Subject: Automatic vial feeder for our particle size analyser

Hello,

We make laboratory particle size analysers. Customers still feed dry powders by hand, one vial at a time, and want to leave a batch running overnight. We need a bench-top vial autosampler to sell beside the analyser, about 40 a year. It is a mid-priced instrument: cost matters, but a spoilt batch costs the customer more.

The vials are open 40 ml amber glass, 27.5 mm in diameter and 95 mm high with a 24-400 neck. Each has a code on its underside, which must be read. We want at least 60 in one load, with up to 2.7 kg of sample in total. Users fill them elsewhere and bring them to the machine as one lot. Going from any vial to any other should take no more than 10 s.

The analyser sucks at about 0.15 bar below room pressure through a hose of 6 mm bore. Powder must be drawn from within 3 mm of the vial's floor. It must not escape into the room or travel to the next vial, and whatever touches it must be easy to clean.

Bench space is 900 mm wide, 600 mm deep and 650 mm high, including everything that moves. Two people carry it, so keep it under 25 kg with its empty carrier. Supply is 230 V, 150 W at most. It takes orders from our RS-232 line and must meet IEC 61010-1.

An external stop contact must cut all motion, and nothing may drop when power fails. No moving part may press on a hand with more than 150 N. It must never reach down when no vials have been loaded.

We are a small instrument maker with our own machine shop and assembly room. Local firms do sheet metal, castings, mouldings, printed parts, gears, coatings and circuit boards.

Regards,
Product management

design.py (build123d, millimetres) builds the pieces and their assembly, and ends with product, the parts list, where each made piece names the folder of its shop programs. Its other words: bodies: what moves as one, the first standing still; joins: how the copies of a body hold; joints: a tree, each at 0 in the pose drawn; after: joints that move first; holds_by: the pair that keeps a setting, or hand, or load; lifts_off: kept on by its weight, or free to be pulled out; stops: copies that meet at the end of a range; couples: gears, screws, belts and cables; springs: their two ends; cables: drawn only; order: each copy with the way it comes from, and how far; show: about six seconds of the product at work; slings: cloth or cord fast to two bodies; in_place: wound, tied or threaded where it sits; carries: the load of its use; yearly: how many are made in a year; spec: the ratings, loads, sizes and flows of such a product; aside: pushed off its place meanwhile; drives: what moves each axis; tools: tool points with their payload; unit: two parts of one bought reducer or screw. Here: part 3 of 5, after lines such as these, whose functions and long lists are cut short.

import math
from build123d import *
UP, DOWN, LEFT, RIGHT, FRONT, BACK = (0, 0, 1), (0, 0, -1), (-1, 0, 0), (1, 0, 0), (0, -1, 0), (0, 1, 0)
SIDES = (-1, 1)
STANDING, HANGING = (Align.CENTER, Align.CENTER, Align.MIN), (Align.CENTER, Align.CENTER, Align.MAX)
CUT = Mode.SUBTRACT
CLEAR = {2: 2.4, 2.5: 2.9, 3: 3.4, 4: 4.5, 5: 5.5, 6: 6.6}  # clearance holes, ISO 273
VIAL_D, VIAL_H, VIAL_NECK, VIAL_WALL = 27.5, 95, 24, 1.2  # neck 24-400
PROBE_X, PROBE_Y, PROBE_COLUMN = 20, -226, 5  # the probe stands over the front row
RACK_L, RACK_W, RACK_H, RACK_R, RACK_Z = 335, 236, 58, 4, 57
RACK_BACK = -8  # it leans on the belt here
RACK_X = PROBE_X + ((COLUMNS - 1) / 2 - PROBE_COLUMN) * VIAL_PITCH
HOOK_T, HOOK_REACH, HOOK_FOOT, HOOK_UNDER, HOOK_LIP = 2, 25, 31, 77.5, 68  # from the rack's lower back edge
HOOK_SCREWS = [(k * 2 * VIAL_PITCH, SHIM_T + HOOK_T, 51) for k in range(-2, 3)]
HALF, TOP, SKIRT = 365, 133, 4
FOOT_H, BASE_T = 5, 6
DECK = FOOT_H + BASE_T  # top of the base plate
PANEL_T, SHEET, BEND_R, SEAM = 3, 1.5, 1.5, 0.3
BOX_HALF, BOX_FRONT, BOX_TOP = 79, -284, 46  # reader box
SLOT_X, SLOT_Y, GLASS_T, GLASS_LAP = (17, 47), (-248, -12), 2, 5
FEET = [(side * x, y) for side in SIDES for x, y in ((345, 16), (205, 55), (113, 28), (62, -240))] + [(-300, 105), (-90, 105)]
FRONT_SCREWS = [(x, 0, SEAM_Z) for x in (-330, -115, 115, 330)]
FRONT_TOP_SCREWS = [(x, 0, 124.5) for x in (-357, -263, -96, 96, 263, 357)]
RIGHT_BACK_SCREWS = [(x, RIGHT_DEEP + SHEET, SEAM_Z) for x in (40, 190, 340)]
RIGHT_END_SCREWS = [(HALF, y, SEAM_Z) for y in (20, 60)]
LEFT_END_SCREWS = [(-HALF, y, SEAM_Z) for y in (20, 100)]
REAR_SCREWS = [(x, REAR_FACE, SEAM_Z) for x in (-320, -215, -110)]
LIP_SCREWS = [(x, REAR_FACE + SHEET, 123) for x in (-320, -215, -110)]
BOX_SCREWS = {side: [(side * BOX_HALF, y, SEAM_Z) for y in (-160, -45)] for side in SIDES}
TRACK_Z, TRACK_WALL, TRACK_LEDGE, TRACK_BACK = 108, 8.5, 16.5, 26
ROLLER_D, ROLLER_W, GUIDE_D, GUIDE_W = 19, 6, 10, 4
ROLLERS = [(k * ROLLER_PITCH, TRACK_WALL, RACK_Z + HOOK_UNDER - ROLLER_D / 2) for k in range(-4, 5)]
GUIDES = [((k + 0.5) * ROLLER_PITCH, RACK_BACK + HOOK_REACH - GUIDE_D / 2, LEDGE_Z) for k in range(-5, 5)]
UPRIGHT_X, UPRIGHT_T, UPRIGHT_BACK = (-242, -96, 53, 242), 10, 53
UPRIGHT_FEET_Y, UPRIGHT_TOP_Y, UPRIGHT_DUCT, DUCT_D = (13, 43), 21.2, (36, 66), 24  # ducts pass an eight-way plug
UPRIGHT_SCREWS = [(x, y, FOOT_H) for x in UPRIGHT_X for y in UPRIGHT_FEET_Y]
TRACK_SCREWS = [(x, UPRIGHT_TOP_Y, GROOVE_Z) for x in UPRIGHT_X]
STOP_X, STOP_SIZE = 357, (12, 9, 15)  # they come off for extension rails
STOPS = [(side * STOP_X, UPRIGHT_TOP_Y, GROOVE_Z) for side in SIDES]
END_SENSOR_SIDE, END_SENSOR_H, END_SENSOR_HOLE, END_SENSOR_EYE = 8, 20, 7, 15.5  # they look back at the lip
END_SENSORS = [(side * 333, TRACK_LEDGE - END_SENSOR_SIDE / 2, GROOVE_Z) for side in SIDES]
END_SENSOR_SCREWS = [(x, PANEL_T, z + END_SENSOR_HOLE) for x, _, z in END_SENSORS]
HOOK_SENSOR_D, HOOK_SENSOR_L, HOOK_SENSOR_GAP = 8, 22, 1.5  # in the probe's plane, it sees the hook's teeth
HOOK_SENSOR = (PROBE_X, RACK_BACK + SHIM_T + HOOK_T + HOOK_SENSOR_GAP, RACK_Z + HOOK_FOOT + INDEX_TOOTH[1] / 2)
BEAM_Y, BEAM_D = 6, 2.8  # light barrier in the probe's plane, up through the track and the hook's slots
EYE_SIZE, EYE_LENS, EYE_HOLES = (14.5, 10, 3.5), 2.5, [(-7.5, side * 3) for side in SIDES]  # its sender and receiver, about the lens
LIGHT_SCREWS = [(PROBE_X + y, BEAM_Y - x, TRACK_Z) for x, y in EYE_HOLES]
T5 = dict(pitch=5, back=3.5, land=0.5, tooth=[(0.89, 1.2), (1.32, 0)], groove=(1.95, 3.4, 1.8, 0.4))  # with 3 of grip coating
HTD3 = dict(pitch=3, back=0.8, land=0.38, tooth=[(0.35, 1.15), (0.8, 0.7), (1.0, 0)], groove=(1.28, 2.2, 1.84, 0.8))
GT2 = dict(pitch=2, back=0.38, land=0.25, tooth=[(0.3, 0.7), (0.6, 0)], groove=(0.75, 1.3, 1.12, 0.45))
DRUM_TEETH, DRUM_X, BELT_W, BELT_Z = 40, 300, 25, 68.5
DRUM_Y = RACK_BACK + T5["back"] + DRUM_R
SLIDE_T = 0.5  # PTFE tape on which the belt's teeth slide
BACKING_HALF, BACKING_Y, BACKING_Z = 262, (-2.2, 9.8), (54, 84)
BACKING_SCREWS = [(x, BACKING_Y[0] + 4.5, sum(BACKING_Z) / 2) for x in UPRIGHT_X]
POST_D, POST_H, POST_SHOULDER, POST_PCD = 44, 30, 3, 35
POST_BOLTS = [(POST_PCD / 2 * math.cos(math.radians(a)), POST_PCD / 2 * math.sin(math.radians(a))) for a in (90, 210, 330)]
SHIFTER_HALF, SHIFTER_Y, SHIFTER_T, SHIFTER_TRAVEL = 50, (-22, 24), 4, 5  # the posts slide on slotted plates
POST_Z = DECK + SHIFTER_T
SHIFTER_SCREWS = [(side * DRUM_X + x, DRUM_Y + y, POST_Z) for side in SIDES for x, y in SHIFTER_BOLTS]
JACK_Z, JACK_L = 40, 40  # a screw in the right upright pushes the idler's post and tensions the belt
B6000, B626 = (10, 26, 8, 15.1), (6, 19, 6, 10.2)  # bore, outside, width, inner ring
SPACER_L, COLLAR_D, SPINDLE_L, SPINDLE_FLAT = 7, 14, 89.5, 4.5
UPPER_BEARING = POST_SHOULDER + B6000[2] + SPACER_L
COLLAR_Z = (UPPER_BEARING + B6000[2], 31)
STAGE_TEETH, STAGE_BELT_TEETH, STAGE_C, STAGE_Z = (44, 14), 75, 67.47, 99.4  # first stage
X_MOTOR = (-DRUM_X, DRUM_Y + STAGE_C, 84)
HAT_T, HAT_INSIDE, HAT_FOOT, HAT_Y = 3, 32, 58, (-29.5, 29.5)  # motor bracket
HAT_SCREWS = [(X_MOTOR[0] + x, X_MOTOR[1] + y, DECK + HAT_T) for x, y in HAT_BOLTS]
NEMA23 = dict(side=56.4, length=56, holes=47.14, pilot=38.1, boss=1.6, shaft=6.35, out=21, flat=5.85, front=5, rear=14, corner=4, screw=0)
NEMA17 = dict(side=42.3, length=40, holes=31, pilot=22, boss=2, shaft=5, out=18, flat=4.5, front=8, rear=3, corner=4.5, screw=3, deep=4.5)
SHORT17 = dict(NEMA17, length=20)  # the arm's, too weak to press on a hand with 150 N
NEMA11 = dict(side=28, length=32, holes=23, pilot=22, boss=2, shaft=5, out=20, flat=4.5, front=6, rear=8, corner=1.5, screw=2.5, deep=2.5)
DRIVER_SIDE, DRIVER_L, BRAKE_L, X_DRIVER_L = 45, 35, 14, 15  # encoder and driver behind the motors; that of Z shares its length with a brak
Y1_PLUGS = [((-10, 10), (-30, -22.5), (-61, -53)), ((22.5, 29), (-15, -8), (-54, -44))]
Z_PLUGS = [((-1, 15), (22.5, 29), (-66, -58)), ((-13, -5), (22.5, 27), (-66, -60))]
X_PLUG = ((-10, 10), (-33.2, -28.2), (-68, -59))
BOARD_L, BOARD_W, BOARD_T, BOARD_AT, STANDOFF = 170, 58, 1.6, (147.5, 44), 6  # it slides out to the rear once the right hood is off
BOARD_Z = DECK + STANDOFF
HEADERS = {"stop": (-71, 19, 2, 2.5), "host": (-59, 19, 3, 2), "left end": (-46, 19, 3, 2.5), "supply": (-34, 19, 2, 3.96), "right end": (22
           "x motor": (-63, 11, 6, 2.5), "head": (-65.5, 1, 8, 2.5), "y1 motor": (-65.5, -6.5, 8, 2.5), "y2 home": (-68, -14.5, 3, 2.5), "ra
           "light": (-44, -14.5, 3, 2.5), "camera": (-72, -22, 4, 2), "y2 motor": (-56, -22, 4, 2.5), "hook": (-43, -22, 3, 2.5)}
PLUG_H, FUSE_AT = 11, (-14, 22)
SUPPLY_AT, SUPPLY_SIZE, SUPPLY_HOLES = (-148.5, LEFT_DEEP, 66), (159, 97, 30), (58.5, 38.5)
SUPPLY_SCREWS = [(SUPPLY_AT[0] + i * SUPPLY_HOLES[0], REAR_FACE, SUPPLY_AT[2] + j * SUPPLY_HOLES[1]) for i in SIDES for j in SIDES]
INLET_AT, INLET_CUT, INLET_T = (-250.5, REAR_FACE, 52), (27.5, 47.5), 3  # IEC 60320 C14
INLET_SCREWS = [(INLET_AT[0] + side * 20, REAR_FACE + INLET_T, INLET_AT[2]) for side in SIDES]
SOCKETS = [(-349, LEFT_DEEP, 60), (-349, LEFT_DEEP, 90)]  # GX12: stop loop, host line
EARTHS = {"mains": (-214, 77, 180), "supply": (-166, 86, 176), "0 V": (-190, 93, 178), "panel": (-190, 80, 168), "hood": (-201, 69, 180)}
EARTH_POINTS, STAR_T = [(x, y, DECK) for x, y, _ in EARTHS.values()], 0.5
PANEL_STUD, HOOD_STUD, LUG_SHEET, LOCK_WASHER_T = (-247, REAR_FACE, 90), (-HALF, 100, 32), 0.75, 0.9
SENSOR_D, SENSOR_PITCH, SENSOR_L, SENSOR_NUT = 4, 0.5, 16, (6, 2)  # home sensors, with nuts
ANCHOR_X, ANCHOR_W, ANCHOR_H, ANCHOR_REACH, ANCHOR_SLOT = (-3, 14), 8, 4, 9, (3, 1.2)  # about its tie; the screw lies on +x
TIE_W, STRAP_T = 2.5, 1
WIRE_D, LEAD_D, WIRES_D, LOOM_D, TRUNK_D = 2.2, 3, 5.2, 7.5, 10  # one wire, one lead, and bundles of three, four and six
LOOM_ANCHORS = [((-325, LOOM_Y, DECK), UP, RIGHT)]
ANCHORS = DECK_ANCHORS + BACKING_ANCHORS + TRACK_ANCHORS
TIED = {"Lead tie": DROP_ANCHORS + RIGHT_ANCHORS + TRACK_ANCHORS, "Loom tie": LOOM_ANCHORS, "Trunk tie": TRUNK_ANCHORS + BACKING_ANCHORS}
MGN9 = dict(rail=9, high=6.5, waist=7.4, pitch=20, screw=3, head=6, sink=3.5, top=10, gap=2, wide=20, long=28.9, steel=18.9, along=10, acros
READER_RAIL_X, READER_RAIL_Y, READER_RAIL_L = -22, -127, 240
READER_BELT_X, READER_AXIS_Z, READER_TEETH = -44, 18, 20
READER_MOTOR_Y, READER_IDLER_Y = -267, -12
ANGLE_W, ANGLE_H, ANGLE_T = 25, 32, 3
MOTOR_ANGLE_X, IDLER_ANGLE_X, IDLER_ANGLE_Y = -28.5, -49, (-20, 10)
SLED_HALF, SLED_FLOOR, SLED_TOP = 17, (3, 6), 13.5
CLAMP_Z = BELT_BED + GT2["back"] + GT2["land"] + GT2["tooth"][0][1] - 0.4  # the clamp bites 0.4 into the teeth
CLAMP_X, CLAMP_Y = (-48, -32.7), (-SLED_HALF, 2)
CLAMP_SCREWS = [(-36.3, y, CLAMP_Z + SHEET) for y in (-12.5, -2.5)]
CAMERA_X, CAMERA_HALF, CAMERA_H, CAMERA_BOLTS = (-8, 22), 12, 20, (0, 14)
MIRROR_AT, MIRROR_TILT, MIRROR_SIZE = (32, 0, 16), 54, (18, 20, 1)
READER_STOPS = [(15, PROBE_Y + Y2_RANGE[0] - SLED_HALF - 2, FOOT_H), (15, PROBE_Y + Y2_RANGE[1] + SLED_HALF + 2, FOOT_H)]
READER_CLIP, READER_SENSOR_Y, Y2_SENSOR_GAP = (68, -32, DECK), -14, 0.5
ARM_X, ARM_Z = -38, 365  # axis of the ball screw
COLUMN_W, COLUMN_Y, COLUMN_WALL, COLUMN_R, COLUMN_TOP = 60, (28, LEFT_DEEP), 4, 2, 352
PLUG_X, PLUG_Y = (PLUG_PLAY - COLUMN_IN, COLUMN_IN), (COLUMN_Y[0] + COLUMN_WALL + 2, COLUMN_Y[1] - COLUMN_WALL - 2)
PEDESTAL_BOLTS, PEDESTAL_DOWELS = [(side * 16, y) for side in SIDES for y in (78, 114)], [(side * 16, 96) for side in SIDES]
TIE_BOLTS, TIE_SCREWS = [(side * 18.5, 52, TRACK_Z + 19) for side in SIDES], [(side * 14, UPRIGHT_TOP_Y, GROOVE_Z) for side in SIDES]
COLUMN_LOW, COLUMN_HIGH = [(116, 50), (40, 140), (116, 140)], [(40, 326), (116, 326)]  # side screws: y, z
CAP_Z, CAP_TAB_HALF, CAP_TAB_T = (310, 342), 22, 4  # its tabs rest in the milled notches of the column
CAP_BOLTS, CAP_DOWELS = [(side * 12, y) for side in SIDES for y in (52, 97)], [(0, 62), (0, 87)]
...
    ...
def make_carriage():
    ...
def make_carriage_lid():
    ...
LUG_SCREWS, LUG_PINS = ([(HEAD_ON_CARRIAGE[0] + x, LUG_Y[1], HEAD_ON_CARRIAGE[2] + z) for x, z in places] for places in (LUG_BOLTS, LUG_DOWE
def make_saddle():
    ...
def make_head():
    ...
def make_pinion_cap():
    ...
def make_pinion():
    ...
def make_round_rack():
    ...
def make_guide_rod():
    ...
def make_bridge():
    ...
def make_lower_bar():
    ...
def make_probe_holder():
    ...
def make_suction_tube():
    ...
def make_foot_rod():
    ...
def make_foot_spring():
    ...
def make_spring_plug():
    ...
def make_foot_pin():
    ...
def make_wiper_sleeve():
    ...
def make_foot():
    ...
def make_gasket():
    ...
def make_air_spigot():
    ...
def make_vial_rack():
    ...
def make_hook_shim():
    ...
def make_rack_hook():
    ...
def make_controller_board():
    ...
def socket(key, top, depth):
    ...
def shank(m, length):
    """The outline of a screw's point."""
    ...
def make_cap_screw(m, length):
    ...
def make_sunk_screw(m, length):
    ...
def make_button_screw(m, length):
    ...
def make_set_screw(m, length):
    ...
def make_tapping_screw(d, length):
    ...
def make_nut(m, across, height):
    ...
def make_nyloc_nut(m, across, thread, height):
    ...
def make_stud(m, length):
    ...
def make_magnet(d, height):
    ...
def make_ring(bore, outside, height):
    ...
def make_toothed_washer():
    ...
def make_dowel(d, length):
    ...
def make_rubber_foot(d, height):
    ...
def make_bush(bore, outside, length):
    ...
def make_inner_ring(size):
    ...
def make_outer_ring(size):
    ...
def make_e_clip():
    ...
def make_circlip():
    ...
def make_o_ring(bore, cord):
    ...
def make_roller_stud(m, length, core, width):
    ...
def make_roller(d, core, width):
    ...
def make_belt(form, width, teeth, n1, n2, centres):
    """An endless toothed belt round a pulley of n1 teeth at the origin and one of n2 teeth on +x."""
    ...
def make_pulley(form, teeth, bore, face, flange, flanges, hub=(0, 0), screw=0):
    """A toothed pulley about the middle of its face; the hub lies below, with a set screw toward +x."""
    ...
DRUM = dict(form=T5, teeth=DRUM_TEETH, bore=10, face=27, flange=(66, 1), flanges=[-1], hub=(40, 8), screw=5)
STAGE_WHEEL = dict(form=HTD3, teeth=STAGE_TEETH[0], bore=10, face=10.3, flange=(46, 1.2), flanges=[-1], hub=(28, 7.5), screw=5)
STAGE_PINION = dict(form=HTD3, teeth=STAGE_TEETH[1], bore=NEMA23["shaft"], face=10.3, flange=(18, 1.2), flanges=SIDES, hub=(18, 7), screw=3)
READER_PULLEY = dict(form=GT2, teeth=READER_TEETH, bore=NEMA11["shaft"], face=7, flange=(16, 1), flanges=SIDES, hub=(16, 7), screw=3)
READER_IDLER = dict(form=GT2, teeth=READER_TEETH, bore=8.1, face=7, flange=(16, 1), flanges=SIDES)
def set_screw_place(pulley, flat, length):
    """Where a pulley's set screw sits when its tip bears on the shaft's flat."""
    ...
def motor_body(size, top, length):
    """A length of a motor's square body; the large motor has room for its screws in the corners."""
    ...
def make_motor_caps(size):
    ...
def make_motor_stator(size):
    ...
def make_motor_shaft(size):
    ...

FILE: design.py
def driver_shells(shells):
    """Shells behind a 42 mm motor: start, length, and how far the groove between them lies in."""
    for start, length, inset in shells:
        with BuildSketch(Plane.XY.offset(-NEMA17["length"] - start)) as section:
            RectangleRounded(DRIVER_SIDE - inset, DRIVER_SIDE - inset, 6.5)
        extrude(section.sketch, amount=-length)


def make_motor_driver(shells, plugs):
    with BuildPart() as driver:  # with its keyed plugs
        driver_shells(shells)
        chamfer(driver.faces().sort_by(Axis.Z)[0].edges(), 1.5)
        for spans in plugs:
            block(*spans)
    return driver.part


def make_motor_brake():
    with BuildPart() as brake:  # springs close it when the driver trips or loses its supply
        driver_shells([(0, BRAKE_L, 0)])
    return brake.part


def make_x_driver():
    with BuildPart() as driver:
        motor_body(NEMA23, -NEMA23["length"], X_DRIVER_L)
        block(*X_PLUG)
    return driver.part


def make_slide_tape():
    with BuildPart() as tape:
        block(both(BACKING_HALF - 2), (BACKING_Y[0] - SLIDE_T, BACKING_Y[0]), (BELT_Z - BELT_W / 2, BELT_Z + BELT_W / 2))
    return tape.part


def rail_section(size, length, play, mode=Mode.ADD):
    w, n, h = size["rail"] / 2 + play, size["waist"] / 2 + play, size["high"]
    half = [(w, -play), (w, 0.45 * h), (n, 0.58 * h), (n, 0.68 * h), (w, 0.8 * h), (w, h + play)]
    with BuildSketch(Plane.XZ) as section:
        Polygon(*half, *[(-x, z) for x, z in half[::-1]], align=None)
    extrude(section.sketch, amount=length / 2, both=True, mode=mode)


def make_rail(size, length):
    with BuildPart() as rail:
        rail_section(size, length, 0)
        tops = [(0, y, size["high"]) for y in rail_holes(size, length)]
        holes(tops, DOWN, CLEAR[size["screw"]], size["high"])
        holes(tops, DOWN, size["head"], size["sink"])
    return rail.part


def block_holes(size):
    return [(i * size["across"] / 2, j * size["along"] / 2, size["top"]) for i in SIDES for j in SIDES]


def make_rail_block(size):
    with BuildPart() as runner:
        block(both(size["wide"] / 2), both(size["steel"] / 2), (size["gap"], size["top"]))
        block(both(size["wide"] / 2 - 0.3), both(size["long"] / 2), (size["gap"], size["top"] - 0.3))  # end caps
        rail_section(size, size["long"], 0.05, CUT)
        holes(block_holes(size), DOWN, size["screw"], size["deep"])
    return runner.part


def make_ball_screw():
    r, j, front = SCREW_D / 2, B626[0] / 2, FRONT_BEARING - 1.5
    with BuildPart() as screw:  # ends machined by its maker; z is the arm's y
        turned([(0, front), (j - 0.5, front), (j, front + 0.5), (j, FRONT_BEARING + B626[2]), (r, FRONT_BEARING + B626[2]), (r, BEARING_PAIR[0]), (j, BEARING_PAIR[0]), (j, SCREW_THREAD_END),
                (2.5, SCREW_THREAD_END), (2.5, SCREW_END - 0.3), (2.2, SCREW_END), (0, SCREW_END)])
        socket(3, front + 4, 4)  # a key holds it here while the lock nut is tightened
    return screw.part


def make_ball_nut():
    bore = SCREW_D / 2 + 0.05
    with BuildPart() as nut:
        turned([(bore, CARRIAGE_Y[0]), (NUT_D / 2, CARRIAGE_Y[0]), (NUT_D / 2, NUT_BACK), (NOSE_D / 2, NUT_BACK), (NOSE_D / 2, NUT_BACK + NOSE_L), (bore, NUT_BACK + NOSE_L)])
    return nut.part


def make_lock_nut():
    with BuildPart() as nut:  # a socket reaches it from the rear
        with Locations((0, 0, LOCK_NUT_Y)):
            add(make_ring(B626[0], 8, 1.5))
        with Locations((0, 0, LOCK_NUT_Y + 1.5)):
            add(make_nut(B626[0], 10, SCREW_THREAD_END - LOCK_NUT_Y - 2))
    return nut.part


def make_coupling():
    (front, back), r, bore = COUPLING_Y, COUPLING_D / 2, NEMA17["shaft"] / 2
    near, far = front + COUPLING_HUB, back - COUPLING_HUB
    with BuildPart() as coupling:
        turned([(bore, front), (r, front), (r, near), (r - 2, near), (r - 2, far), (r, far), (r, back), (bore, back), (bore, far), (bore + 1, far), (bore + 1, near), (bore, near)])
        holes([(5, -r, z) for z in ((front + near) / 2, (far + back) / 2)], BACK, 4, 5)  # its clamp screws lie in these
    return coupling.part


def make_bellows(length, folds, flank, crest):
    low, high, step = BELLOWS_FOOT, crest, (length - 2) / (2 * folds)
    valley = crest - math.sqrt(flank ** 2 - step ** 2)
    ridge = [(1 + k * step, valley if k % 2 else crest) for k in range(2 * folds + 1)]
    with BuildPart() as bellows:
        with BuildSketch(Plane.YZ):
            Polygon((0, low), (length, low), (length, high), *ridge[::-1], (0, high), align=None)
        extrude(amount=ARM_HALF, both=True)
        with BuildSketch(Plane.YZ):
            Polygon((1, low - 1), (length - 1, low - 1), *[(y, z - BELLOWS_T) for y, z in ridge[::-1]], align=None)
        extrude(amount=ARM_HALF - BELLOWS_T, both=True, mode=CUT)
    return bellows.part


def make_sensor(d, length):
    with BuildPart() as sensor:  # its face is at z = 0
        Cylinder(d / 2, length, align=HANGING)
        chamfer(sensor.edges().filter_by(GeomType.CIRCLE), 0.3)
    return sensor.part


def make_end_sensor():
    with BuildPart() as sensor:  # it looks along y, and its lead leaves below
        Box(END_SENSOR_SIDE, END_SENSOR_SIDE, END_SENSOR_H, align=STANDING)
        chamfer(sensor.edges().filter_by(Axis.X).group_by(Axis.Z)[-1].sort_by(Axis.Y)[-1], 1.5)
        holes([(0, END_SENSOR_SIDE / 2, END_SENSOR_EYE)], FRONT, 5.5, 0.2)
        holes([(0, END_SENSOR_SIDE / 2, END_SENSOR_HOLE)], FRONT, 3, END_SENSOR_SIDE)
    return sensor.part


def make_rack_sensor():
    with BuildPart() as sensor:  # sender and receiver are alike; the lens lies at the origin and looks along z
        block((EYE_LENS - EYE_SIZE[0], EYE_LENS), both(EYE_SIZE[1] / 2), (-EYE_SIZE[2], 0))
        holes([(x, y, 0) for x, y in EYE_HOLES], DOWN, CLEAR[2], EYE_SIZE[2])
        holes([(0, 0, 0)], DOWN, 2, 0.3)
    return sensor.part


def make_camera():
    with BuildPart() as camera:
        block(CAMERA_X, both(CAMERA_HALF), (0, CAMERA_H))
        fillet(camera.edges().filter_by(Axis.X), 1.5)
        holes([(CAMERA_X[1], 0, CAMERA_H / 2)], LEFT, 9, 1.5, 12)  # lens
        holes([(x, 0, 0) for x in CAMERA_BOLTS], UP, 3, 6)
    return camera.part


def make_mirror():
    with BuildPart() as glass:
        Box(*MIRROR_SIZE, align=HANGING)
    return glass.part


def make_window():
    with BuildPart() as glass:
        Box(SLOT_X[1] - SLOT_X[0] + 2 * GLASS_LAP, SLOT_Y[1] - SLOT_Y[0] + 2 * GLASS_LAP, GLASS_T, align=HANGING)
    return glass.part


def make_vial():
    r, neck = VIAL_D / 2, VIAL_NECK / 2
    with BuildPart() as vial:
        with BuildSketch(Plane.XZ) as wall:
            Polygon((0, 0), (r, 0), (r, VIAL_H - 19), (neck - 1.5, VIAL_H - 14.5), (neck - 1.5, VIAL_H - 12.5), (neck, VIAL_H - 12), (neck, VIAL_H - 10), (neck - 1, VIAL_H - 9.5),
                    (neck - 1, VIAL_H - 6), (neck, VIAL_H - 5.5), (neck, VIAL_H - 3.5), (neck - 1, VIAL_H - 3), (neck - 1, VIAL_H), (neck - 3.2, VIAL_H), (neck - 3.2, VIAL_H - 15),
                    (r - VIAL_WALL, VIAL_H - 20), (r - VIAL_WALL, 4), (0, 2), align=None)
            fillet([v for v in wall.vertices() if abs(v.X - r) < 0.01], 2.5)
        revolve(axis=Axis.Z)
    return vial.part


def make_power_supply():
    length, width, height = SUPPLY_SIZE
    edge = length / 2 - 17
    with BuildPart() as supply:
        block((-length / 2, edge), both(width / 2), (0, height))
        block(both(length / 2), both(width / 2), (0, 1.5))
        block((edge, length / 2 - 2), (TERMINALS[0] - 5.5, TERMINALS[-1] + 5.5), (0, 17))
        for y in TERMINALS + [TERMINALS[-1] + 9.5]:
            block((edge, length / 2 - 2), (y - 5.5, y - 4), (0, 25))
        block((edge, length / 2 - 2), (TERMINALS[0] - 5.5, TERMINALS[-1] + 5.5), (25, 26))  # clip-on cover
        with Locations(*[(TERMINAL_X, y, 17) for y in TERMINALS]):
            Cylinder(TERMINAL_R, TERMINAL_Z - 17, align=STANDING)
        with Locations((-8.5, 0, height)):
            with GridLocations(16, 16, 8, 5):
                Cylinder(4, 2, mode=CUT)  # vents
        holes([(i * SUPPLY_HOLES[0], j * SUPPLY_HOLES[1], 0) for i in SIDES for j in SIDES], UP, 3, 3)
    return supply.part


TERMINALS, TERMINAL_X, TERMINAL_R, TERMINAL_Z = [-40.75 + 9.5 * k for k in range(7)], 71, 3.3, 19.5  # L, N, earth, minus twice, plus twice
INLET_TABS, INLET_DEEP, INLET_BEHIND = [(-4, 17.5), (4, 17.5), (0, -11.5)], 24, 40  # switched and fused L, switched N, earth

def make_mains_inlet():
    with BuildPart() as inlet:
        with BuildSketch():
            RectangleRounded(31, 51.5, 2)
            with Locations((-20, 0), (20, 0)):
                Circle(5)
            make_hull()
        extrude(amount=INLET_T)
        with BuildSketch():
            RectangleRounded(INLET_CUT[0] - 0.4, INLET_CUT[1] - 0.4, 2.3)
        extrude(amount=-INLET_DEEP)
        with BuildSketch(Plane.XY.offset(INLET_T)):
            with Locations((0, -13.5)):
                Polygon((-12.3, -8.3), (12.3, -8.3), (12.3, 3.3), (7.3, 8.3), (-7.3, 8.3), (-12.3, 3.3), align=None)
        extrude(amount=-16.5, mode=CUT)
        with Locations((-7, -15.5, -14), (7, -15.5, -14), (0, -11.5, -14)):
            Box(2, 4, 15.5, align=STANDING)  # pins
        with Locations(*[(x, y, -INLET_BEHIND) for x, y in INLET_TABS]):
            Box(4, 7, INLET_BEHIND - INLET_DEEP, align=STANDING)  # insulated receptacles on its tabs
        block(both(12), (-3.7, 4.3), (INLET_T, INLET_T + 0.8))  # fuse drawer
        block(both(9), (8, 20), (INLET_T, INLET_T + 2.5))  # rocker
        sunk([(-20, 0, INLET_T), (20, 0, INLET_T)], DOWN, 3, INLET_T)
    return inlet.part


def make_panel_socket(pins):
    with BuildPart() as shell:  # GX12
        turned([(0, -6.5), (6, -6.5), (6, -2), (7.5, -2), (7.5, 0), (6, 0), (6, 9.5), (4.8, 9.5), (4.8, 1), (0, 1)])
        with Locations((0, 0, -1)):
            with PolarLocations(2.7, pins):
                Cylinder(0.5, 18)
    return shell.part


def make_port_socket():
    with BuildPart() as shell:
        r, mouth = PORT_THREAD / 2, PORT_FACE - PORT_REACH - 0.5
        turned([(0, -PORT_TAIL), (r, -PORT_TAIL), (r, -3), (10, -3), (10, 0), (r, 0), (r, PORT_FACE - 0.4), (r - 0.4, PORT_FACE), (6, PORT_FACE), (6, mouth), (0, mouth)])
    return shell.part


def make_port_ring():
    with BuildPart() as ring:
        turned([(5.05, 0), (5.6, 0), (6, 0.4), (6, PORT_REACH), (10, PORT_REACH), (10, 14), (5.05, 14)])
    return ring.part


def make_port_plug():
    with BuildPart() as body:  # its cable leaves along x
        turned([(0, 0.4), (5, 0.4), (5, 14.1), (9.5, 14.1), (9.5, PORT_TURN + 6.5), (6.5, PORT_TURN + 9.5), (0, PORT_TURN + 9.5)])
        with Locations(Location((0, 0, PORT_TURN), (0, 90, 0))):
            Cylinder(8.5, PORT_ARM, align=STANDING)
    return body.part


def make_cable_tie(d):
    with BuildPart() as tie:  # round a bundle that runs along z
        add(make_ring(d, d + 2 * STRAP_T, TIE_W))
        block((d / 2 + 0.2, d / 2 + 3.6), both(2.5), (-1.1, 3.6))
    return tie.part


def make_tie_anchor():
    with BuildPart() as anchor:
        block(ANCHOR_X, both(ANCHOR_W / 2), (0, ANCHOR_H))
        block(both(ANCHOR_SLOT[0] / 2), both(ANCHOR_W), (0, ANCHOR_SLOT[1]), CUT)
        sunk([(ANCHOR_REACH, 0, ANCHOR_H)], DOWN, 3, ANCHOR_H)
    return anchor.part


def make_anchor_tie(d):
    side, lean = ANCHOR_W / 2, 2 * math.atan(d / ANCHOR_W)
    half = [(side, ANCHOR_SLOT[1]), (side, ANCHOR_H), (side * (1 - math.cos(lean)), ANCHOR_H + side * math.sin(lean))]
    with BuildSketch(Plane.YZ) as held:  # the anchor's bridge, and a bundle that lies on it along x
        Polygon(*half, *[(-y, z) for y, z in half[::-1]], align=None)
        with Locations((0, ANCHOR_H + d / 2)):
            Circle(d / 2)
    with BuildPart() as tie:
        with BuildSketch(Plane.YZ):
            offset(held.sketch_local, STRAP_T)
            add(held.sketch_local, mode=CUT)
        extrude(amount=TIE_W / 2, both=True)
        block(both(2.35), both(2.5), (ANCHOR_H + d + 0.2, ANCHOR_H + d + 3.6))
    return tie.part


def make_grommet():
    with BuildPart() as grommet:
        turned([(1.3, 1), (3.5, 1), (3.5, 0), (2.5, 0), (2.5, -SHEET), (3.5, -SHEET), (3.5, -SHEET - 1), (1.3, -SHEET - 1)])
    return grommet.part


def make_cable_clip(d):
    """A P-clip about its screw; the cable runs along y, d / 2 + 8 toward +x."""
    reach = d / 2 + 8
    with BuildPart() as clip:
        with BuildSketch(Plane.XZ):
            with Locations((reach, d / 2 + CLIP_T)):
                Circle(d / 2 + CLIP_T)
            Polygon((-5, 0), (reach, 0), (reach, 2 * CLIP_T), (-5, 2 * CLIP_T), align=None)
            with Locations((reach, d / 2 + CLIP_T)):
                Circle(d / 2, mode=CUT)
        extrude(amount=5, both=True)
        holes([(0, 0, 0)], UP, 4.4, 2 * CLIP_T)
    return clip.part


def make_ring_terminal():
    with BuildPart() as terminal:
        Cylinder(4, LUG_SHEET, align=STANDING)
        block((0, 8), both(1.4), (0, LUG_SHEET))
        with Locations(Location((7, 0, 2), (0, 90, 0))):
            Cylinder(2, 10, align=STANDING)
        holes([(0, 0, 0)], UP, 4.3, LUG_SHEET)
    return terminal.part


def make_standoff():
    with BuildPart() as standoff:
        with BuildSketch():
            RegularPolygon(2.75, 6, major_radius=False)
        extrude(amount=STANDOFF)
        turned(shank(3, BASE_T) + [(1.5, 0), (0, 0)])
        holes([(0, 0, STANDOFF)], DOWN, 3, 5)
    return standoff.part


def make_header(pins, pitch):
    half = (pins - 1) * pitch / 2 + 2.4
    with BuildPart() as header:  # with its plug
        block(both(half), both(pitch + 0.4), (0, 7))
        block(both(half - 0.8), both(pitch - 0.5), (7, PLUG_H))
    return header.part


# ---- Where the groups stand

def facing(point, out, x_dir=None):
    """A place whose z points along out."""
    return Location(Plane(origin=point, x_dir=x_dir, z_dir=out))


def spot(place, point=(0, 0, 0)):
    """A point of a group in the product's frame."""
    return [round(value, 2) for value in (place * Location(point)).position]


HOUSING = Location()
POSTS = [Location((side * DRUM_X, DRUM_Y, POST_Z)) for side in SIDES]
DRUMS = [Location((side * DRUM_X, DRUM_Y, BELT_Z)) for side in SIDES]
STAGE = Location((-DRUM_X, DRUM_Y, STAGE_Z))
X_STEPPER = Location(X_MOTOR)
X_ROTOR = X_STEPPER * Rot(0, 0, 180 / STAGE_TEETH[1])
X_PINION = X_ROTOR * Location((0, 0, STAGE_Z - X_MOTOR[2]))
RACK = Location((RACK_X, RACK_BACK, RACK_Z))
BOARD = Location((*BOARD_AT, BOARD_Z))
SUPPLY, INLET = facing(SUPPLY_AT, FRONT, LEFT), facing(INLET_AT, BACK, LEFT)
STUDS = [facing(PANEL_STUD, FRONT, UP), facing(HOOD_STUD, RIGHT, FRONT)]
STUD_RINGS = [at * Location((0, 0, sheet)) for at, sheet in zip(STUDS, (PANEL_T, SHEET))]
EARTH_RINGS = [Location((x, y, DECK + STAR_T), (0, 0, turn)) for x, y, turn in EARTHS.values()] + STUD_RINGS
EARTH_WASHERS = [at * Location((0, 0, LUG_SHEET)) for at in EARTH_RINGS]
# ties round L and N at the inlet and at the supply, the 24 V pair, three earth wires, and three sensor leads
WIRE_TIES = [facing((INLET_AT[0], 83, 88), UP, RIGHT), facing((INLET_AT[0], 92.5, 102), BACK, RIGHT), facing((-233.5, 85, 47), (0, -0.6, -0.8), LEFT),
             facing((-228, 89, 55), UP, RIGHT), facing((42, UPRIGHT_DUCT[0], 73.5), RIGHT, BACK)]
LIGHT = facing((PROBE_X, BEAM_Y, TRACK_Z), UP, FRONT)
SLED = Location((0, PROBE_Y, DECK))
Y2_STEPPER = facing((MOTOR_ANGLE_X, READER_MOTOR_Y, DECK + READER_AXIS_Z), LEFT, UP)
Y2_PULLEY = Y2_STEPPER * Location((0, 0, MOTOR_ANGLE_X - READER_BELT_X))
Y2_IDLER = facing((READER_BELT_X, READER_IDLER_Y, DECK + READER_AXIS_Z), LEFT, UP)
Y2_SENSOR = facing((CLAMP_X[0] - Y2_SENSOR_GAP, READER_IDLER_Y + READER_SENSOR_Y, DECK + CLAMP_Z + SHEET / 2), RIGHT)
COLUMN, ARM = Location((ARM_X, 0, 0)), Location((ARM_X, 0, ARM_Z))
EYE = COLUMN * facing(EYE_AT, DOWN, RIGHT)
PORT_SOCKETS = [COLUMN * facing(at, out, way) for at, out, way in PORTS]
PORT_PLUGS = [at * Location((0, 0, PORT_FACE - PORT_REACH)) for at in PORT_SOCKETS]
SCREW = ARM * Rot(-90, 0, 0)
Y1_STEPPER = ARM * facing((0, MOTOR_PLATE[1], 0), FRONT, RIGHT)
Y1_DRIVER = Y1_STEPPER * Location((0, 0, NEMA17["length"] - SHORT17["length"]))  # drivers are drawn behind the longer motor
CARRIAGE = ARM * Location((0, CARRIAGE_AT, 0))
HEAD = Location(HEAD_AT)
Z_ROTOR = HEAD * facing((PINION_X, HEAD_HALF, PINION_Z), FRONT, RIGHT)
Z_STEPPER = Z_ROTOR * Rot(0, 0, 45)
PINION = Z_ROTOR * Location((0, 0, HEAD_HALF - PINION_W / 2))
KNOB = Z_ROTOR * Location((0, 0, 2 * HEAD_HALF))
FOOT = HEAD * Location((*TUBE_AT, SHOE_Z))
FOOT_ROD = (TUBE_AT[0] + FOOT_ROD_X, TUBE_AT[1])
FOOT_SPRING = FOOT * Location((FOOT_ROD_X, 0, FOOT_ROD_SEAT))
HEAD_CLIP_PLACE = CARRIAGE * facing(HEAD_CLIP, LEFT, UP)
CLIP_AT = spot(HEAD_CLIP_PLACE, (11, 0, 3 + CLIP_T))
# The head's cable slopes down between these two corners, where two ties bind the home sensor's cable under it
LOOM = Vector(-35, -153, 428), Vector(CLIP_AT[0], -174, CLIP_AT[2])
LOOM_WAY = LOOM[1] - LOOM[0]
LOOM_TOP = LOOM_WAY.cross(Vector(UP)).cross(LOOM_WAY).normalized()
TIE_POINTS = [LOOM[0] + LOOM_WAY * part for part in (0.35, 0.7)]
TIES = [facing(at - LOOM_TOP, LOOM_WAY, LOOM_TOP) for at in TIE_POINTS]


def anchor_places(anchors):
    return [facing(*anchor) for anchor in anchors]


def header_places(pins, pitch):
    return [BOARD * Location((x, y, BOARD_T)) for x, y, n, p in HEADERS.values() if (n, p) == (pins, pitch)]


if __name__ == "__main__":
    cap = {size: make_cap_screw(*size) for size in ((2, 5), (2, 8), (2, 10), (2.5, 5), (3, 6), (3, 8), (3, 16), (4, 8), (4, 12), (4, 16), (4, 20), (4, 25),
                                                    (5, 10), (5, 20), (5, 25), (6, 25))}
    flush = {size: make_sunk_screw(*size) for size in ((2.5, 8), (3, 6), (3, 8), (3, 10), (3, 12), (3, 20), (4, 10), (4, 12), (4, 16), (5, 16), (6, 20))}
    button = {size: make_button_screw(*size) for size in ((3, 5), (3, 6), (3, 8), (4, 8), (4, 10), (4, 12))}
    upright, post, spindle, spacer, drum, vial = make_upright(), make_pulley_post(), make_pulley_shaft(), make_bearing_spacer(), make_pulley(**DRUM), make_vial()
    inner_6000, outer_6000, inner_626, outer_626 = make_inner_ring(B6000), make_outer_ring(B6000), make_inner_ring(B626), make_outer_ring(B626)
    big_stud, big_roller = make_roller_stud(4, 5, 8, ROLLER_W), make_roller(ROLLER_D, 8, ROLLER_W)
    small_stud, small_roller = make_roller_stud(3, 5, 5, GUIDE_W), make_roller(GUIDE_D, 5, GUIDE_W)
    caps_17, stator_17, shaft_17, eye = make_motor_caps(NEMA17), make_motor_stator(NEMA17), make_motor_shaft(NEMA17), make_rack_sensor()
    rail, runner, bush = make_rail(MGN7, RAIL_L), make_rail_block(MGN7), make_bush(ROD_D, BUSH_OD, BUSH_L)
    rubber_foot, bumper, standoff, sensor = make_rubber_foot(20, FOOT_H), make_rubber_foot(8, BUMPER_H), make_standoff(), make_sensor(SENSOR_D, SENSOR_L)
    dowel_3, dowel_4, dowel_5, tapping, grub_3 = make_dowel(3, 12), make_dowel(4, 12), make_dowel(5, 16), make_tapping_screw(2.9, 9.5), make_set_screw(3, 5)
    sensor_nut, nyloc_4, ring_terminal = make_nut(SENSOR_D, *SENSOR_NUT), make_nyloc_nut(4, 7, 3.2, 5), make_ring_terminal()
    anchor, anchors, head_clip = make_tie_anchor(), anchor_places(ANCHORS), make_cable_clip(6)
    lead_tie, trunk_tie, wire_tie = make_anchor_tie(LEAD_D), make_anchor_tie(TRUNK_D), make_cable_tie(WIRES_D)

    assembly = Compound(children=[
        HOUSING * make_base_plate(),  # Base plate-1
        *[Location((x, y, FOOT_H)) * rubber_foot for x, y in FEET],  # Rubber foot
        *[Location((x, 0, DECK)) * upright for x in UPRIGHT_X],  # Upright
        *[at * flush[5, 16] for at in seats(UPRIGHT_SCREWS, UP)],  # Upright screw
        HOUSING * make_track(),  # Track-1
        *[at * flush[4, 16] for at in seats(TRACK_SCREWS, DOWN)],  # Track screw
        *[Location(at) * make_track_stop() for at in STOPS],  # Track stop
        *[at * cap[4, 20] for at in seats(on(STOPS, UP, STOP_SIZE[2]), DOWN)],  # Stop screw
        *[Location(at) * make_end_sensor() for at in END_SENSORS],  # End sensor
        *[at * flush[3, 12] for at in seats(END_SENSOR_SCREWS, BACK)],  # End sensor screw
        LIGHT * eye,  # Rack light-1
        *[at * cap[2, 8] for at in seats(on(LIGHT_SCREWS, DOWN, EYE_SIZE[2]), UP)],  # Rack light screw
        *[at * big_stud for at in seats(ROLLERS, FRONT)],  # Track roller stud
        *[at * big_roller for at in seats(ROLLERS, FRONT)],  # Track roller
        *[at * small_stud for at in seats(GUIDES, DOWN)],  # Guide roller stud
        *[at * small_roller for at in seats(GUIDES, DOWN)],  # Guide roller
        HOUSING * make_belt_backing(),  # Belt backing-1
        *[at * cap[4, 16] for at in seats(BACKING_SCREWS, BACK)],  # Backing screw
        HOUSING * make_slide_tape(),  # Slide tape-1
        HOUSING * make_front_panel(),  # Front panel-1
        *[at * button[3, 8] for at in seats(FRONT_SCREWS, BACK)],  # Front screw
        *[at * flush[3, 8] for at in seats(FRONT_TOP_SCREWS, BACK)],  # Front top screw
        facing(HOOK_SENSOR, FRONT) * make_sensor(HOOK_SENSOR_D, HOOK_SENSOR_L),  # Hook sensor-1
        facing((HOOK_SENSOR[0], PANEL_T, HOOK_SENSOR[2]), BACK, RIGHT) * make_nut(HOOK_SENSOR_D, 13, 4),  # Hook sensor nut-1
        HOUSING * make_rear_panel(),  # Rear panel-1
        *[at * button[3, 8] for at in seats(REAR_SCREWS, FRONT)],  # Rear screw
        HOUSING * deburred(make_right_hood()),  # Right hood-1
        COLUMN * Location((*EYE_CABLE, TOP)) * make_grommet(),  # Grommet-1
        HOUSING * deburred(make_left_hood()),  # Left hood-1
        *[at * button[3, 8] for at in seats(RIGHT_BACK_SCREWS, FRONT) + seats(RIGHT_END_SCREWS, LEFT) + seats(LEFT_END_SCREWS, RIGHT)],  # Hood screw
        *[at * button[3, 5] for at in seats(LIP_SCREWS, FRONT)],  # Lip screw

        *[at * post for at in POSTS],  # Pulley post
        *[at * make_post_plate() for at in POSTS],  # Post plate
        *[at * under * flush[4, 16] for at in POSTS for under in seats([(x, y, -SHIFTER_T) for x, y in POST_BOLTS], UP)],  # Post screw
        *[at * cap[5, 10] for at in seats(SHIFTER_SCREWS, DOWN)],  # Post plate screw
        facing((DRUM_X - POST_D / 2 - JACK_L, DRUM_Y, JACK_Z), LEFT) * make_set_screw(5, JACK_L),  # Jack screw-1
        *[at * spindle for at in POSTS],  # Pulley shaft
        *[at * Location((0, 0, z)) * inner_6000 for at in POSTS for z in (POST_SHOULDER, UPPER_BEARING)],  # Post bearing inner ring
        *[at * Location((0, 0, z)) * outer_6000 for at in POSTS for z in (POST_SHOULDER, UPPER_BEARING)],  # Post bearing outer ring
        *[at * Location((0, 0, UPPER_BEARING - SPACER_L)) * spacer for at in POSTS],  # Bearing spacer
        *[at * Location((0, 0, POST_SHOULDER - 1)) * make_e_clip() for at in POSTS],  # E-clip
        *[at * Location((0, 0, COLLAR_Z[0] + 0.05)) * make_circlip() for at in POSTS],  # Circlip
        *[at * drum for at in DRUMS],  # Conveyor pulley
        *[at * set_screw_place(DRUM, SPINDLE_FLAT, 12) * make_set_screw(5, 12) for at in DRUMS],  # Conveyor pulley screw
        DRUMS[0] * make_belt(T5, BELT_W, 4 * DRUM_X // T5["pitch"] + DRUM_TEETH, DRUM_TEETH, DRUM_TEETH, 2 * DRUM_X),  # Conveyor belt-1
        STAGE * make_pulley(**STAGE_WHEEL),  # Stage pulley-1
        STAGE * set_screw_place(STAGE_WHEEL, SPINDLE_FLAT, 8) * make_set_screw(5, 8),  # Stage pulley screw-1
        STAGE * Rot(0, 0, 90) * make_belt(HTD3, 9, STAGE_BELT_TEETH, *STAGE_TEETH, STAGE_C),  # Stage belt-1
        X_STEPPER * make_motor_bracket(),  # Motor bracket-1
        *[at * cap[4, 8] for at in seats(HAT_SCREWS, DOWN)],  # Bracket screw
        X_STEPPER * make_motor_caps(NEMA23),  # X motor caps-1
        X_STEPPER * make_motor_stator(NEMA23),  # X motor stator-1
        X_STEPPER * make_x_driver(),  # X motor driver-1
        X_ROTOR * make_motor_shaft(NEMA23),  # X motor shaft-1
        *[X_STEPPER * at * cap[4, 16] for at in seats(square(NEMA23["holes"], -NEMA23["front"]), UP)],  # X motor screw
        *[X_STEPPER * Location(at) * nyloc_4 for at in square(NEMA23["holes"], HAT_T)],  # X motor nut
        X_PINION * make_pulley(**STAGE_PINION),  # X motor pulley-1
        X_PINION * set_screw_place(STAGE_PINION, NEMA23["flat"] - NEMA23["shaft"] / 2, 5) * grub_3,  # X motor pulley screw-1

        *[Location(at) * standoff for at in BOARD_POSTS],  # Standoff
        BOARD * make_controller_board(),  # Controller board-1
        *[at * button[3, 6] for at in seats(on(BOARD_POSTS, UP, STANDOFF + BOARD_T), DOWN)],  # Board screw
        *[at * make_header(2, 3.96) for at in header_places(2, 3.96)],  # Supply header
        *[at * make_header(6, 2.5) for at in header_places(6, 2.5)],  # Motor header
        *[at * make_header(2, 2.5) for at in header_places(2, 2.5)],  # Stop header
        *[at * make_header(3, 2.5) for at in header_places(3, 2.5)],  # Sensor header
        *[at * make_header(4, 2.5) for at in header_places(4, 2.5)],  # Four-way header
        *[at * make_header(8, 2.5) for at in header_places(8, 2.5)],  # Head header
        *[at * make_header(3, 2) for at in header_places(3, 2)],  # Host header
        *[at * make_header(4, 2) for at in header_places(4, 2)],  # Camera header
        SUPPLY * make_power_supply(),  # Power supply-1
        *[at * button[3, 5] for at in seats(SUPPLY_SCREWS, FRONT)],  # Supply screw
        INLET * make_mains_inlet(),  # Mains inlet-1
        *[at * flush[3, 6] for at in seats(INLET_SCREWS, FRONT)],  # Inlet screw
        facing(SOCKETS[0], BACK) * make_panel_socket(2),  # Stop socket-1
        facing(SOCKETS[1], BACK) * make_panel_socket(4),  # Host socket-1
        *[facing(at, BACK) * make_nut(12, 14, 2) for at in on(SOCKETS, BACK, PANEL_T)],  # Socket nut
        *[at * make_stud(4, 10) for at in STUDS],  # Earth stud
        *[Location(at) * make_toothed_washer() for at in EARTH_POINTS],  # Toothed washer
        *[at * ring_terminal for at in EARTH_RINGS],  # Earth terminal
        *[at * make_ring(4.1, 7.6, LOCK_WASHER_T) for at in EARTH_WASHERS],  # Earth washer
        *[at * Location((0, 0, LOCK_WASHER_T)) * cap[4, 8] for at in EARTH_WASHERS[:-2]],  # Earth screw
        *[at * Location((0, 0, LOCK_WASHER_T)) * make_nut(4, 7, 3.2) for at in EARTH_WASHERS[-2:]],  # Earth nut
        *[at * anchor for at in anchors],  # Tie anchor
        *[at * Location((ANCHOR_REACH, 0, ANCHOR_H)) * flush[3, 10] for at in anchors],  # Anchor screw
        *[at * lead_tie for at in anchor_places(TIED["Lead tie"])],  # Lead tie
        facing(*LOOM_ANCHORS[0]) * make_anchor_tie(LOOM_D),  # Loom tie-1
        *[at * trunk_tie for at in anchor_places(TIED["Trunk tie"])],  # Trunk tie
        *[at * Location((0, 0, -TIE_W / 2)) * wire_tie for at in WIRE_TIES],  # Wire tie

        Location((READER_RAIL_X, READER_RAIL_Y, DECK)) * make_rail(MGN9, READER_RAIL_L),  # Reader rail-1
        *[at * cap[3, 8] for at in seats(READER_RAIL_SCREWS, DOWN)],  # Reader rail screw
        SLED * Location((READER_RAIL_X, 0, 0)) * make_rail_block(MGN9),  # Reader rail block-1
        *[Location(at) * dowel_4 for at in READER_STOPS],  # Reader stop
        SLED * make_reader_sled(),  # Reader sled-1
        *[SLED * at * cap[3, 6] for at in seats(SLED_SCREWS, DOWN)],  # Sled screw
        SLED * Location((0, 0, SLED_FLOOR[1])) * make_camera(),  # Camera-1
        *[SLED * at * flush[3, 8] for at in seats([(x, 0, SLED_FLOOR[0]) for x in CAMERA_BOLTS], UP)],  # Camera screw
        SLED * Location(MIRROR_AT, (0, -MIRROR_TILT, 0)) * make_mirror(),  # Mirror-1
        SLED * Location((0, 0, CLAMP_Z)) * make_belt_clamp(),  # Belt clamp-1
        *[SLED * at * tapping for at in seats(CLAMP_SCREWS, DOWN)],  # Clamp screw
        Location((MOTOR_ANGLE_X, READER_MOTOR_Y, DECK)) * make_motor_angle(),  # Motor angle-1
        Location((IDLER_ANGLE_X, READER_IDLER_Y, DECK)) * make_idler_angle(),  # Idler angle-1
        *[at * cap[3, 8] for at in seats(MOTOR_ANGLE_SCREWS + IDLER_ANGLE_SCREWS, DOWN)],  # Angle screw
        Y2_STEPPER * make_motor_caps(NEMA11),  # Reader motor caps-1
        Y2_STEPPER * make_motor_stator(NEMA11),  # Reader motor stator-1
        Y2_STEPPER * make_motor_shaft(NEMA11),  # Reader motor shaft-1
        *[Y2_STEPPER * at * cap[2.5, 5] for at in seats(square(NEMA11["holes"], ANGLE_T), DOWN)],  # Reader motor screw
        Y2_PULLEY * make_pulley(**READER_PULLEY),  # Reader pulley-1
        Y2_PULLEY * set_screw_place(READER_PULLEY, NEMA11["flat"] - NEMA11["shaft"] / 2, 5) * grub_3,  # Reader pulley screw-1
        Y2_IDLER * Location((0, 0, -5)) * make_ring(5.05, 8, 10),  # Idler sleeve-1
        Y2_IDLER * make_pulley(**READER_IDLER),  # Idler wheel-1
        Y2_IDLER * facing((0, 0, -5), DOWN) * cap[5, 20],  # Idler screw-1
        Y2_IDLER * Location((0, 0, 5 + ANGLE_T)) * make_nyloc_nut(5, 8, 4.7, 6.2),  # Idler nut-1
        Y2_PULLEY * Rot(0, 0, 90) * make_belt(GT2, 6, READER_IDLER_Y - READER_MOTOR_Y + READER_TEETH, READER_TEETH, READER_TEETH, READER_IDLER_Y - READER_MOTOR_Y),  # Reader belt-1
        Y2_SENSOR * sensor,  # Reader sensor-1
        Y2_SENSOR * facing((0, 0, IDLER_ANGLE_X - ANGLE_T - CLAMP_X[0] + Y2_SENSOR_GAP), DOWN) * sensor_nut,  # Sensor nut-1
        Location(READER_CLIP_SCREW) * make_cable_clip(3),  # Camera clip-1
        Location(READER_CLIP_SCREW) * Location((0, 0, 2 * CLIP_T)) * button[4, 8],  # Camera clip screw-1
        HOUSING * deburred(make_reader_cover()),  # Reader cover-1
        Location((sum(SLOT_X) / 2, sum(SLOT_Y) / 2, BOX_TOP - SHEET)) * make_window(),  # Window-1
        *[at * button[3, 8] for side in SIDES for at in seats(BOX_SCREWS[side], (-side, 0, 0))],  # Cover screw

        COLUMN * make_pedestal(),  # Pedestal-1
        *[COLUMN * Location((x, y, FOOT_H)) * dowel_5 for x, y in PEDESTAL_DOWELS],  # Pedestal dowel
        *[COLUMN * at * flush[6, 20] for at in seats([(x, y, FOOT_H) for x, y in PEDESTAL_BOLTS], UP)],  # Pedestal screw
        COLUMN * make_column_tie(),  # Column tie-1
        *[COLUMN * at * cap[5, 25] for at in seats(TIE_BOLTS, DOWN)],  # Tie bolt
        *[COLUMN * at * flush[4, 10] for at in seats(TIE_SCREWS, DOWN)],  # Tie screw
        COLUMN * deburred(make_column(), COLUMN_WALL, outside_column),  # Column-1
        *[COLUMN * at * flush[4, 12] for at in seats(side_holes(COLUMN_LOW, COLUMN_W / 2), LEFT)],  # Column screw
        *[COLUMN * at * make_set_screw(5, 5) for at in seats(side_holes(COLUMN_LOW + COLUMN_HIGH, PLUG_X[0] - 5), RIGHT)],  # Column set screw
        *[at * make_port_socket() for at in PORT_SOCKETS],  # Column socket
        *[at * Location((0, 0, COLUMN_WALL)) * make_nut(PORT_THREAD, 19, 3) for at in PORT_SOCKETS],  # Column socket nut
        *[at * make_port_plug() for at in PORT_PLUGS],  # Cable plug
        *[at * make_port_ring() for at in PORT_PLUGS],  # Cable plug ring
        COLUMN * make_column_cap(),  # Column cap-1

        *[COLUMN * at * flush[4, 12] for at in seats(side_holes(COLUMN_HIGH, COLUMN_W / 2), LEFT)],  # Column cap screw
        *[COLUMN * Location((x, y, CAP_Z[1] - 8)) * dowel_5 for x, y in CAP_DOWELS],  # Arm dowel
        *[COLUMN * at * cap[6, 25] for at in seats([(x, y, sum(CAP_Z) / 2) for x, y in CAP_BOLTS], UP)],  # Arm screw
        COLUMN * make_sensor_shelf(),  # Sensor shelf-1
        *[COLUMN * at * flush[4, 12] for at in seats(SHELF_SCREWS, BACK)],  # Shelf screw
        COLUMN * make_sensor_box(),  # Sensor box-1
        *[COLUMN * at * flush[3, 10] for at in seats(EYE_SCREWS, DOWN)],  # Sensor box screw
        *[COLUMN * at * make_tapping_screw(2.9, 16) for at in seats(EYE_BACK_SCREWS, FRONT)],  # Sensor box back screw
        EYE * eye,  # Rack sensor-1
        *[COLUMN * at * make_tapping_screw(2.2, 9.5) for at in seats(EYE_BOLTS, UP)],  # Rack sensor screw

        ARM * make_arm_plate(),  # Arm plate-1
        ARM * make_arm_channel(),  # Arm channel-1
        *[ARM * at * flush[3, 10] for at in seats(CHANNEL_SCREWS, DOWN)],  # Channel screw
        *[ARM * Location((x, y, CHANNEL_FLOOR - 12)) * dowel_4 for x, y in CHANNEL_DOWELS],  # Channel dowel
        *[ARM * Location((side * RAIL_X, RAIL_Y, CHANNEL_FLOOR)) * rail for side in SIDES],  # Arm rail
        *[ARM * at * cap[2, 5] for at in seats(RAIL_SCREWS, DOWN)],  # Arm rail screw
        ARM * make_end_block(),  # End block-1
        *[ARM * facing((x, CHANNEL_Y[0] - 6, z), BACK) * dowel_3 for x, z in END_DOWELS],  # End block dowel
        *[ARM * at * cap[3, 16] for at in seats([(x, PLATE_Y[0] + 3.5, z) for x, z in END_BOLTS], BACK)],  # End block screw
        ARM * make_bearing_retainer(),  # Bearing retainer-1
        *[ARM * at * cap[3, 16] for at in seats([(x, RETAINER_Y[0] + RETAINER_SINK, z) for x, z in RETAINER_BOLTS], BACK)],  # Retainer screw
        ARM * make_bearing_block(),  # Bearing block-1
        *[ARM * Location((x, y, PLATE_Z[1] - 6)) * dowel_4 for x, y in SUPPORT_DOWELS],  # Bearing block dowel
        *[ARM * at * cap[4, 20] for at in seats(SUPPORT_SCREWS, DOWN)],  # Bearing block screw
        ARM * make_motor_adapter(),  # Motor adapter-1
        *[ARM * facing((x, SUPPORT_Y[1] - 6, z), BACK) * dowel_3 for x, z in END_DOWELS],  # Adapter dowel
        *[ARM * at * cap[4, 20] for at in seats(ADAPTER_SCREWS, DOWN)],  # Adapter screw
        SCREW * make_ball_screw(),  # Ball screw-1
        SCREW * Location((0, 0, CARRIAGE_AT)) * make_ball_nut(),  # Ball nut-1
        *[SCREW * Location((0, 0, y)) * inner_626 for y in (*BEARING_PAIR, FRONT_BEARING)],  # Screw bearing inner ring
        *[SCREW * Location((0, 0, y)) * outer_626 for y in (*BEARING_PAIR, FRONT_BEARING)],  # Screw bearing outer ring
        SCREW * make_lock_nut(),  # Lock nut-1
        SCREW * make_coupling(),  # Coupling-1
        Y1_STEPPER * make_motor_caps(SHORT17),  # Servo caps-1
        Y1_STEPPER * make_motor_stator(SHORT17),  # Servo stator-1
        Y1_DRIVER * make_motor_driver([(0, 13, 0), (13, 1, 1), (14, 12, 0), (26, 1, 1), (27, DRIVER_L - 27, 0)], Y1_PLUGS),  # Servo driver-1
        Y1_STEPPER * shaft_17,  # Servo shaft-1
        *[Y1_STEPPER * at * cap[3, 8] for at in seats(square(NEMA17["holes"], MOTOR_PLATE[1] - MOTOR_PLATE[0]), DOWN)],  # Arm motor screw
        *[ARM * facing((side * BUMPER_X, y, BUMPER_Z), out) * bumper for y, out in ((CHANNEL_STEP, FRONT), (RETAINER_Y[0], BACK)) for side in SIDES],  # Bumper
        ARM * Location((0, CHANNEL_Y[0], 0)) * make_bellows(CARRIAGE_AT + CARRIAGE_Y[0] - CHANNEL_Y[0], **FRONT_BELLOWS),  # Front bellows-1
        CARRIAGE * Location((0, CARRIAGE_Y[1], 0)) * make_bellows(SUPPORT_Y[0] - CARRIAGE_AT - CARRIAGE_Y[1], **REAR_BELLOWS),  # Rear bellows-1
        ARM * make_home_bracket(),  # Home bracket-1
        ARM * facing(HOME_SCREW, RIGHT) * button[4, 12],  # Home bracket screw-1
        ARM * facing(HOME_SENSOR, FRONT) * sensor,  # Home sensor-1
        ARM * facing((HOME_SENSOR[0], HOME_Y[0], HOME_SENSOR[2]), FRONT) * sensor_nut,  # Sensor nut-2
        ARM * deburred(make_cable_tray()),  # Cable tray-1
        *[ARM * at * button[3, 8] for at in seats(TRAY_SCREWS, RIGHT)],  # Tray screw
        *[ARM * Location(at) * head_clip for at in TRAY_CLIPS],  # Tray clip
        *[ARM * Location(at) * button[4, 10] for at in on(TRAY_CLIPS, UP, 2 * CLIP_T)],  # Tray clip screw
        *[ARM * facing(at, DOWN) * nyloc_4 for at in on(TRAY_CLIPS, DOWN, SHEET)],  # Tray clip nut

        *[CARRIAGE * Location((side * RAIL_X, 0, CHANNEL_FLOOR)) * runner for side in SIDES],  # Arm rail block
        CARRIAGE * make_carriage(),  # Carriage-1
        *[CARRIAGE * at * cap[2, 10] for at in seats(BLOCK_SCREWS, DOWN)],  # Carriage screw
        CARRIAGE * facing(Z_SENSOR, RIGHT) * sensor,  # Probe sensor-1
        CARRIAGE * Location(Z_SENSOR_SCREW) * make_set_screw(3, 3),  # Probe sensor screw-1
        CARRIAGE * Location((0, 0, CARRIAGE_TOP)) * make_carriage_lid(),  # Carriage lid-1
        *[CARRIAGE * Location(at) * flush[2.5, 8] for at in LID_SCREWS],  # Lid screw
        *[CARRIAGE * Location((x, y, CARRIAGE_TOP - 6)) * dowel_3 for x, y in SADDLE_DOWELS],  # Saddle dowel
        CARRIAGE * make_saddle(),  # Saddle-1
        *[CARRIAGE * at * cap[4, 20] for at in seats(SADDLE_SCREWS, DOWN)],  # Saddle screw
        HEAD_CLIP_PLACE * head_clip,  # Head clip-1
        CARRIAGE * facing(HEAD_CLIP, LEFT) * Location((0, 0, 2 * CLIP_T)) * button[4, 10],  # Head clip screw-1
        *[at * make_cable_tie(8) for at in TIES],  # Cable tie
        HEAD * make_head(),  # Head-1
        *[CARRIAGE * at * cap[5, 20] for at in seats(LUG_SCREWS, FRONT)],  # Head screw
        *[HEAD * facing((x, HEAD_HALF - 6, z), BACK) * dowel_4 for x, z in LUG_DOWELS],  # Head dowel
        *[HEAD * Location((x, 0, z)) * bush for x in (0, ROD_X) for z in (0, HEAD_H - BUSH_L)],  # Rod bush
        Z_STEPPER * caps_17,  # Probe motor caps-1
        Z_STEPPER * stator_17,  # Probe motor stator-1
        Z_STEPPER * make_motor_brake(),  # Probe motor brake-1
        Z_STEPPER * make_motor_driver([(BRAKE_L, 1, 1), (BRAKE_L + 1, DRIVER_L - BRAKE_L - 1, 0)], Z_PLUGS),  # Probe motor driver-1
        Z_ROTOR * shaft_17,  # Probe motor shaft-1
        *[HEAD * at * flush[3, 20] for at in seats(Z_MOTOR_SCREWS, BACK)],  # Probe motor screw
        PINION * make_pinion(),  # Pinion-1
        PINION * facing((NEMA17["flat"] - NEMA17["shaft"] / 2 + 3, 0, PINION_W + HUB_L / 2), RIGHT) * make_set_screw(3, 3),  # Pinion screw-1
        KNOB * make_pinion_cap(),  # Pinion cap-1
        KNOB * Location((0, 0, sum(KNOB_GROOVE) / 2)) * make_o_ring(KNOB_GROOVE_D, 1),  # Cap ring-1

        HEAD * make_round_rack(),  # Round rack-1
        HEAD * Location((ROD_X, 0, 0)) * make_guide_rod(),  # Guide rod-1
        HEAD * Location((ROD_X, 0, RING_Z)) * make_o_ring(RING_SEAT_D, RING_CORD),  # Buffer ring-1
        HEAD * Location((ROD_X, 0, RING_Z + RING_CORD / 2), (0, 0, 90)) * make_e_clip(),  # Buffer clip-1
        HEAD * make_bridge(),  # Bridge-1
        *[HEAD * Location((x, 0, BRIDGE_Z[1] - 4)) * cap[4, 12] for x in (0, ROD_X)],  # Bridge screw
        HEAD * make_lower_bar(),  # Lower bar-1
        *[HEAD * facing(on([at], way, GLUE_PLAY)[0], way) * make_magnet(*FLAG_MAGNET) for at, way in FLAGS],  # Home magnet
        HEAD * make_probe_holder(),  # Probe holder-1
        *[HEAD * facing((x, HOLDER_FRONT + 4, HOLDER_BOLT_Z), FRONT) * cap[4, 25] for x in (0, ROD_X)],  # Holder screw
        HEAD * facing((HOLDER_DOWEL_X, -HEAD_HALF - 6, HOLDER_BOLT_Z), BACK) * dowel_3,  # Holder dowel-1
        HEAD * Location((*TUBE_AT, 0)) * make_suction_tube(),  # Suction tube-1
        HEAD * facing((TUBE_AT[0] - TUBE_D / 2 - 16, TUBE_AT[1], SET_SCREW_Z), LEFT) * make_set_screw(4, 16),  # Tube screw-1
        HEAD * Location((*FOOT_ROD, BAR_Z[0])) * make_bush(TUBE_D, SMALL_BUSH_OD, SMALL_BUSH_L),  # Foot bush-1
        HEAD * facing((FOOT_ROD[0], -HEAD_HALF - PIN_SEAT, HOLDER_BOLT_Z), BACK) * make_foot_pin(),  # Foot pin-1
        FOOT * make_foot(),  # Foot-1
        FOOT * Location((0, 0, SHOE_H - GUIDE_BUSH_L)) * make_bush(GUIDE_BUSH_BORE, SMALL_BUSH_OD, GUIDE_BUSH_L),  # Guide bush-1
        FOOT * make_wiper_sleeve(),  # Wiper sleeve-1
        FOOT * Location((0, 0, sum(WIPER_SEAT) / 2)) * make_o_ring(WIPER_SEAT_D, WIPER_CORD),  # Wiper ring-1
        FOOT * make_gasket(),  # Gasket-1
        FOOT * facing(SPIGOT_AT, SPIGOT_WAY) * make_air_spigot(),  # Air spigot-1
        FOOT * Location((FOOT_ROD_X, 0, 0)) * make_foot_rod(),  # Foot rod-1
        FOOT_SPRING * make_foot_spring(),  # Foot spring-1
        FOOT_SPRING * Location((0, 0, SPRING_L)) * make_spring_plug(),  # Spring plug-1

        RACK * make_vial_rack(),  # Vial rack-1
        RACK * make_hook_shim(),  # Hook shim-1
        RACK * deburred(make_rack_hook(), HOOK_T),  # Rack hook-1
        *[RACK * at * button[4, 12] for at in seats(HOOK_SCREWS, FRONT)],  # Hook screw
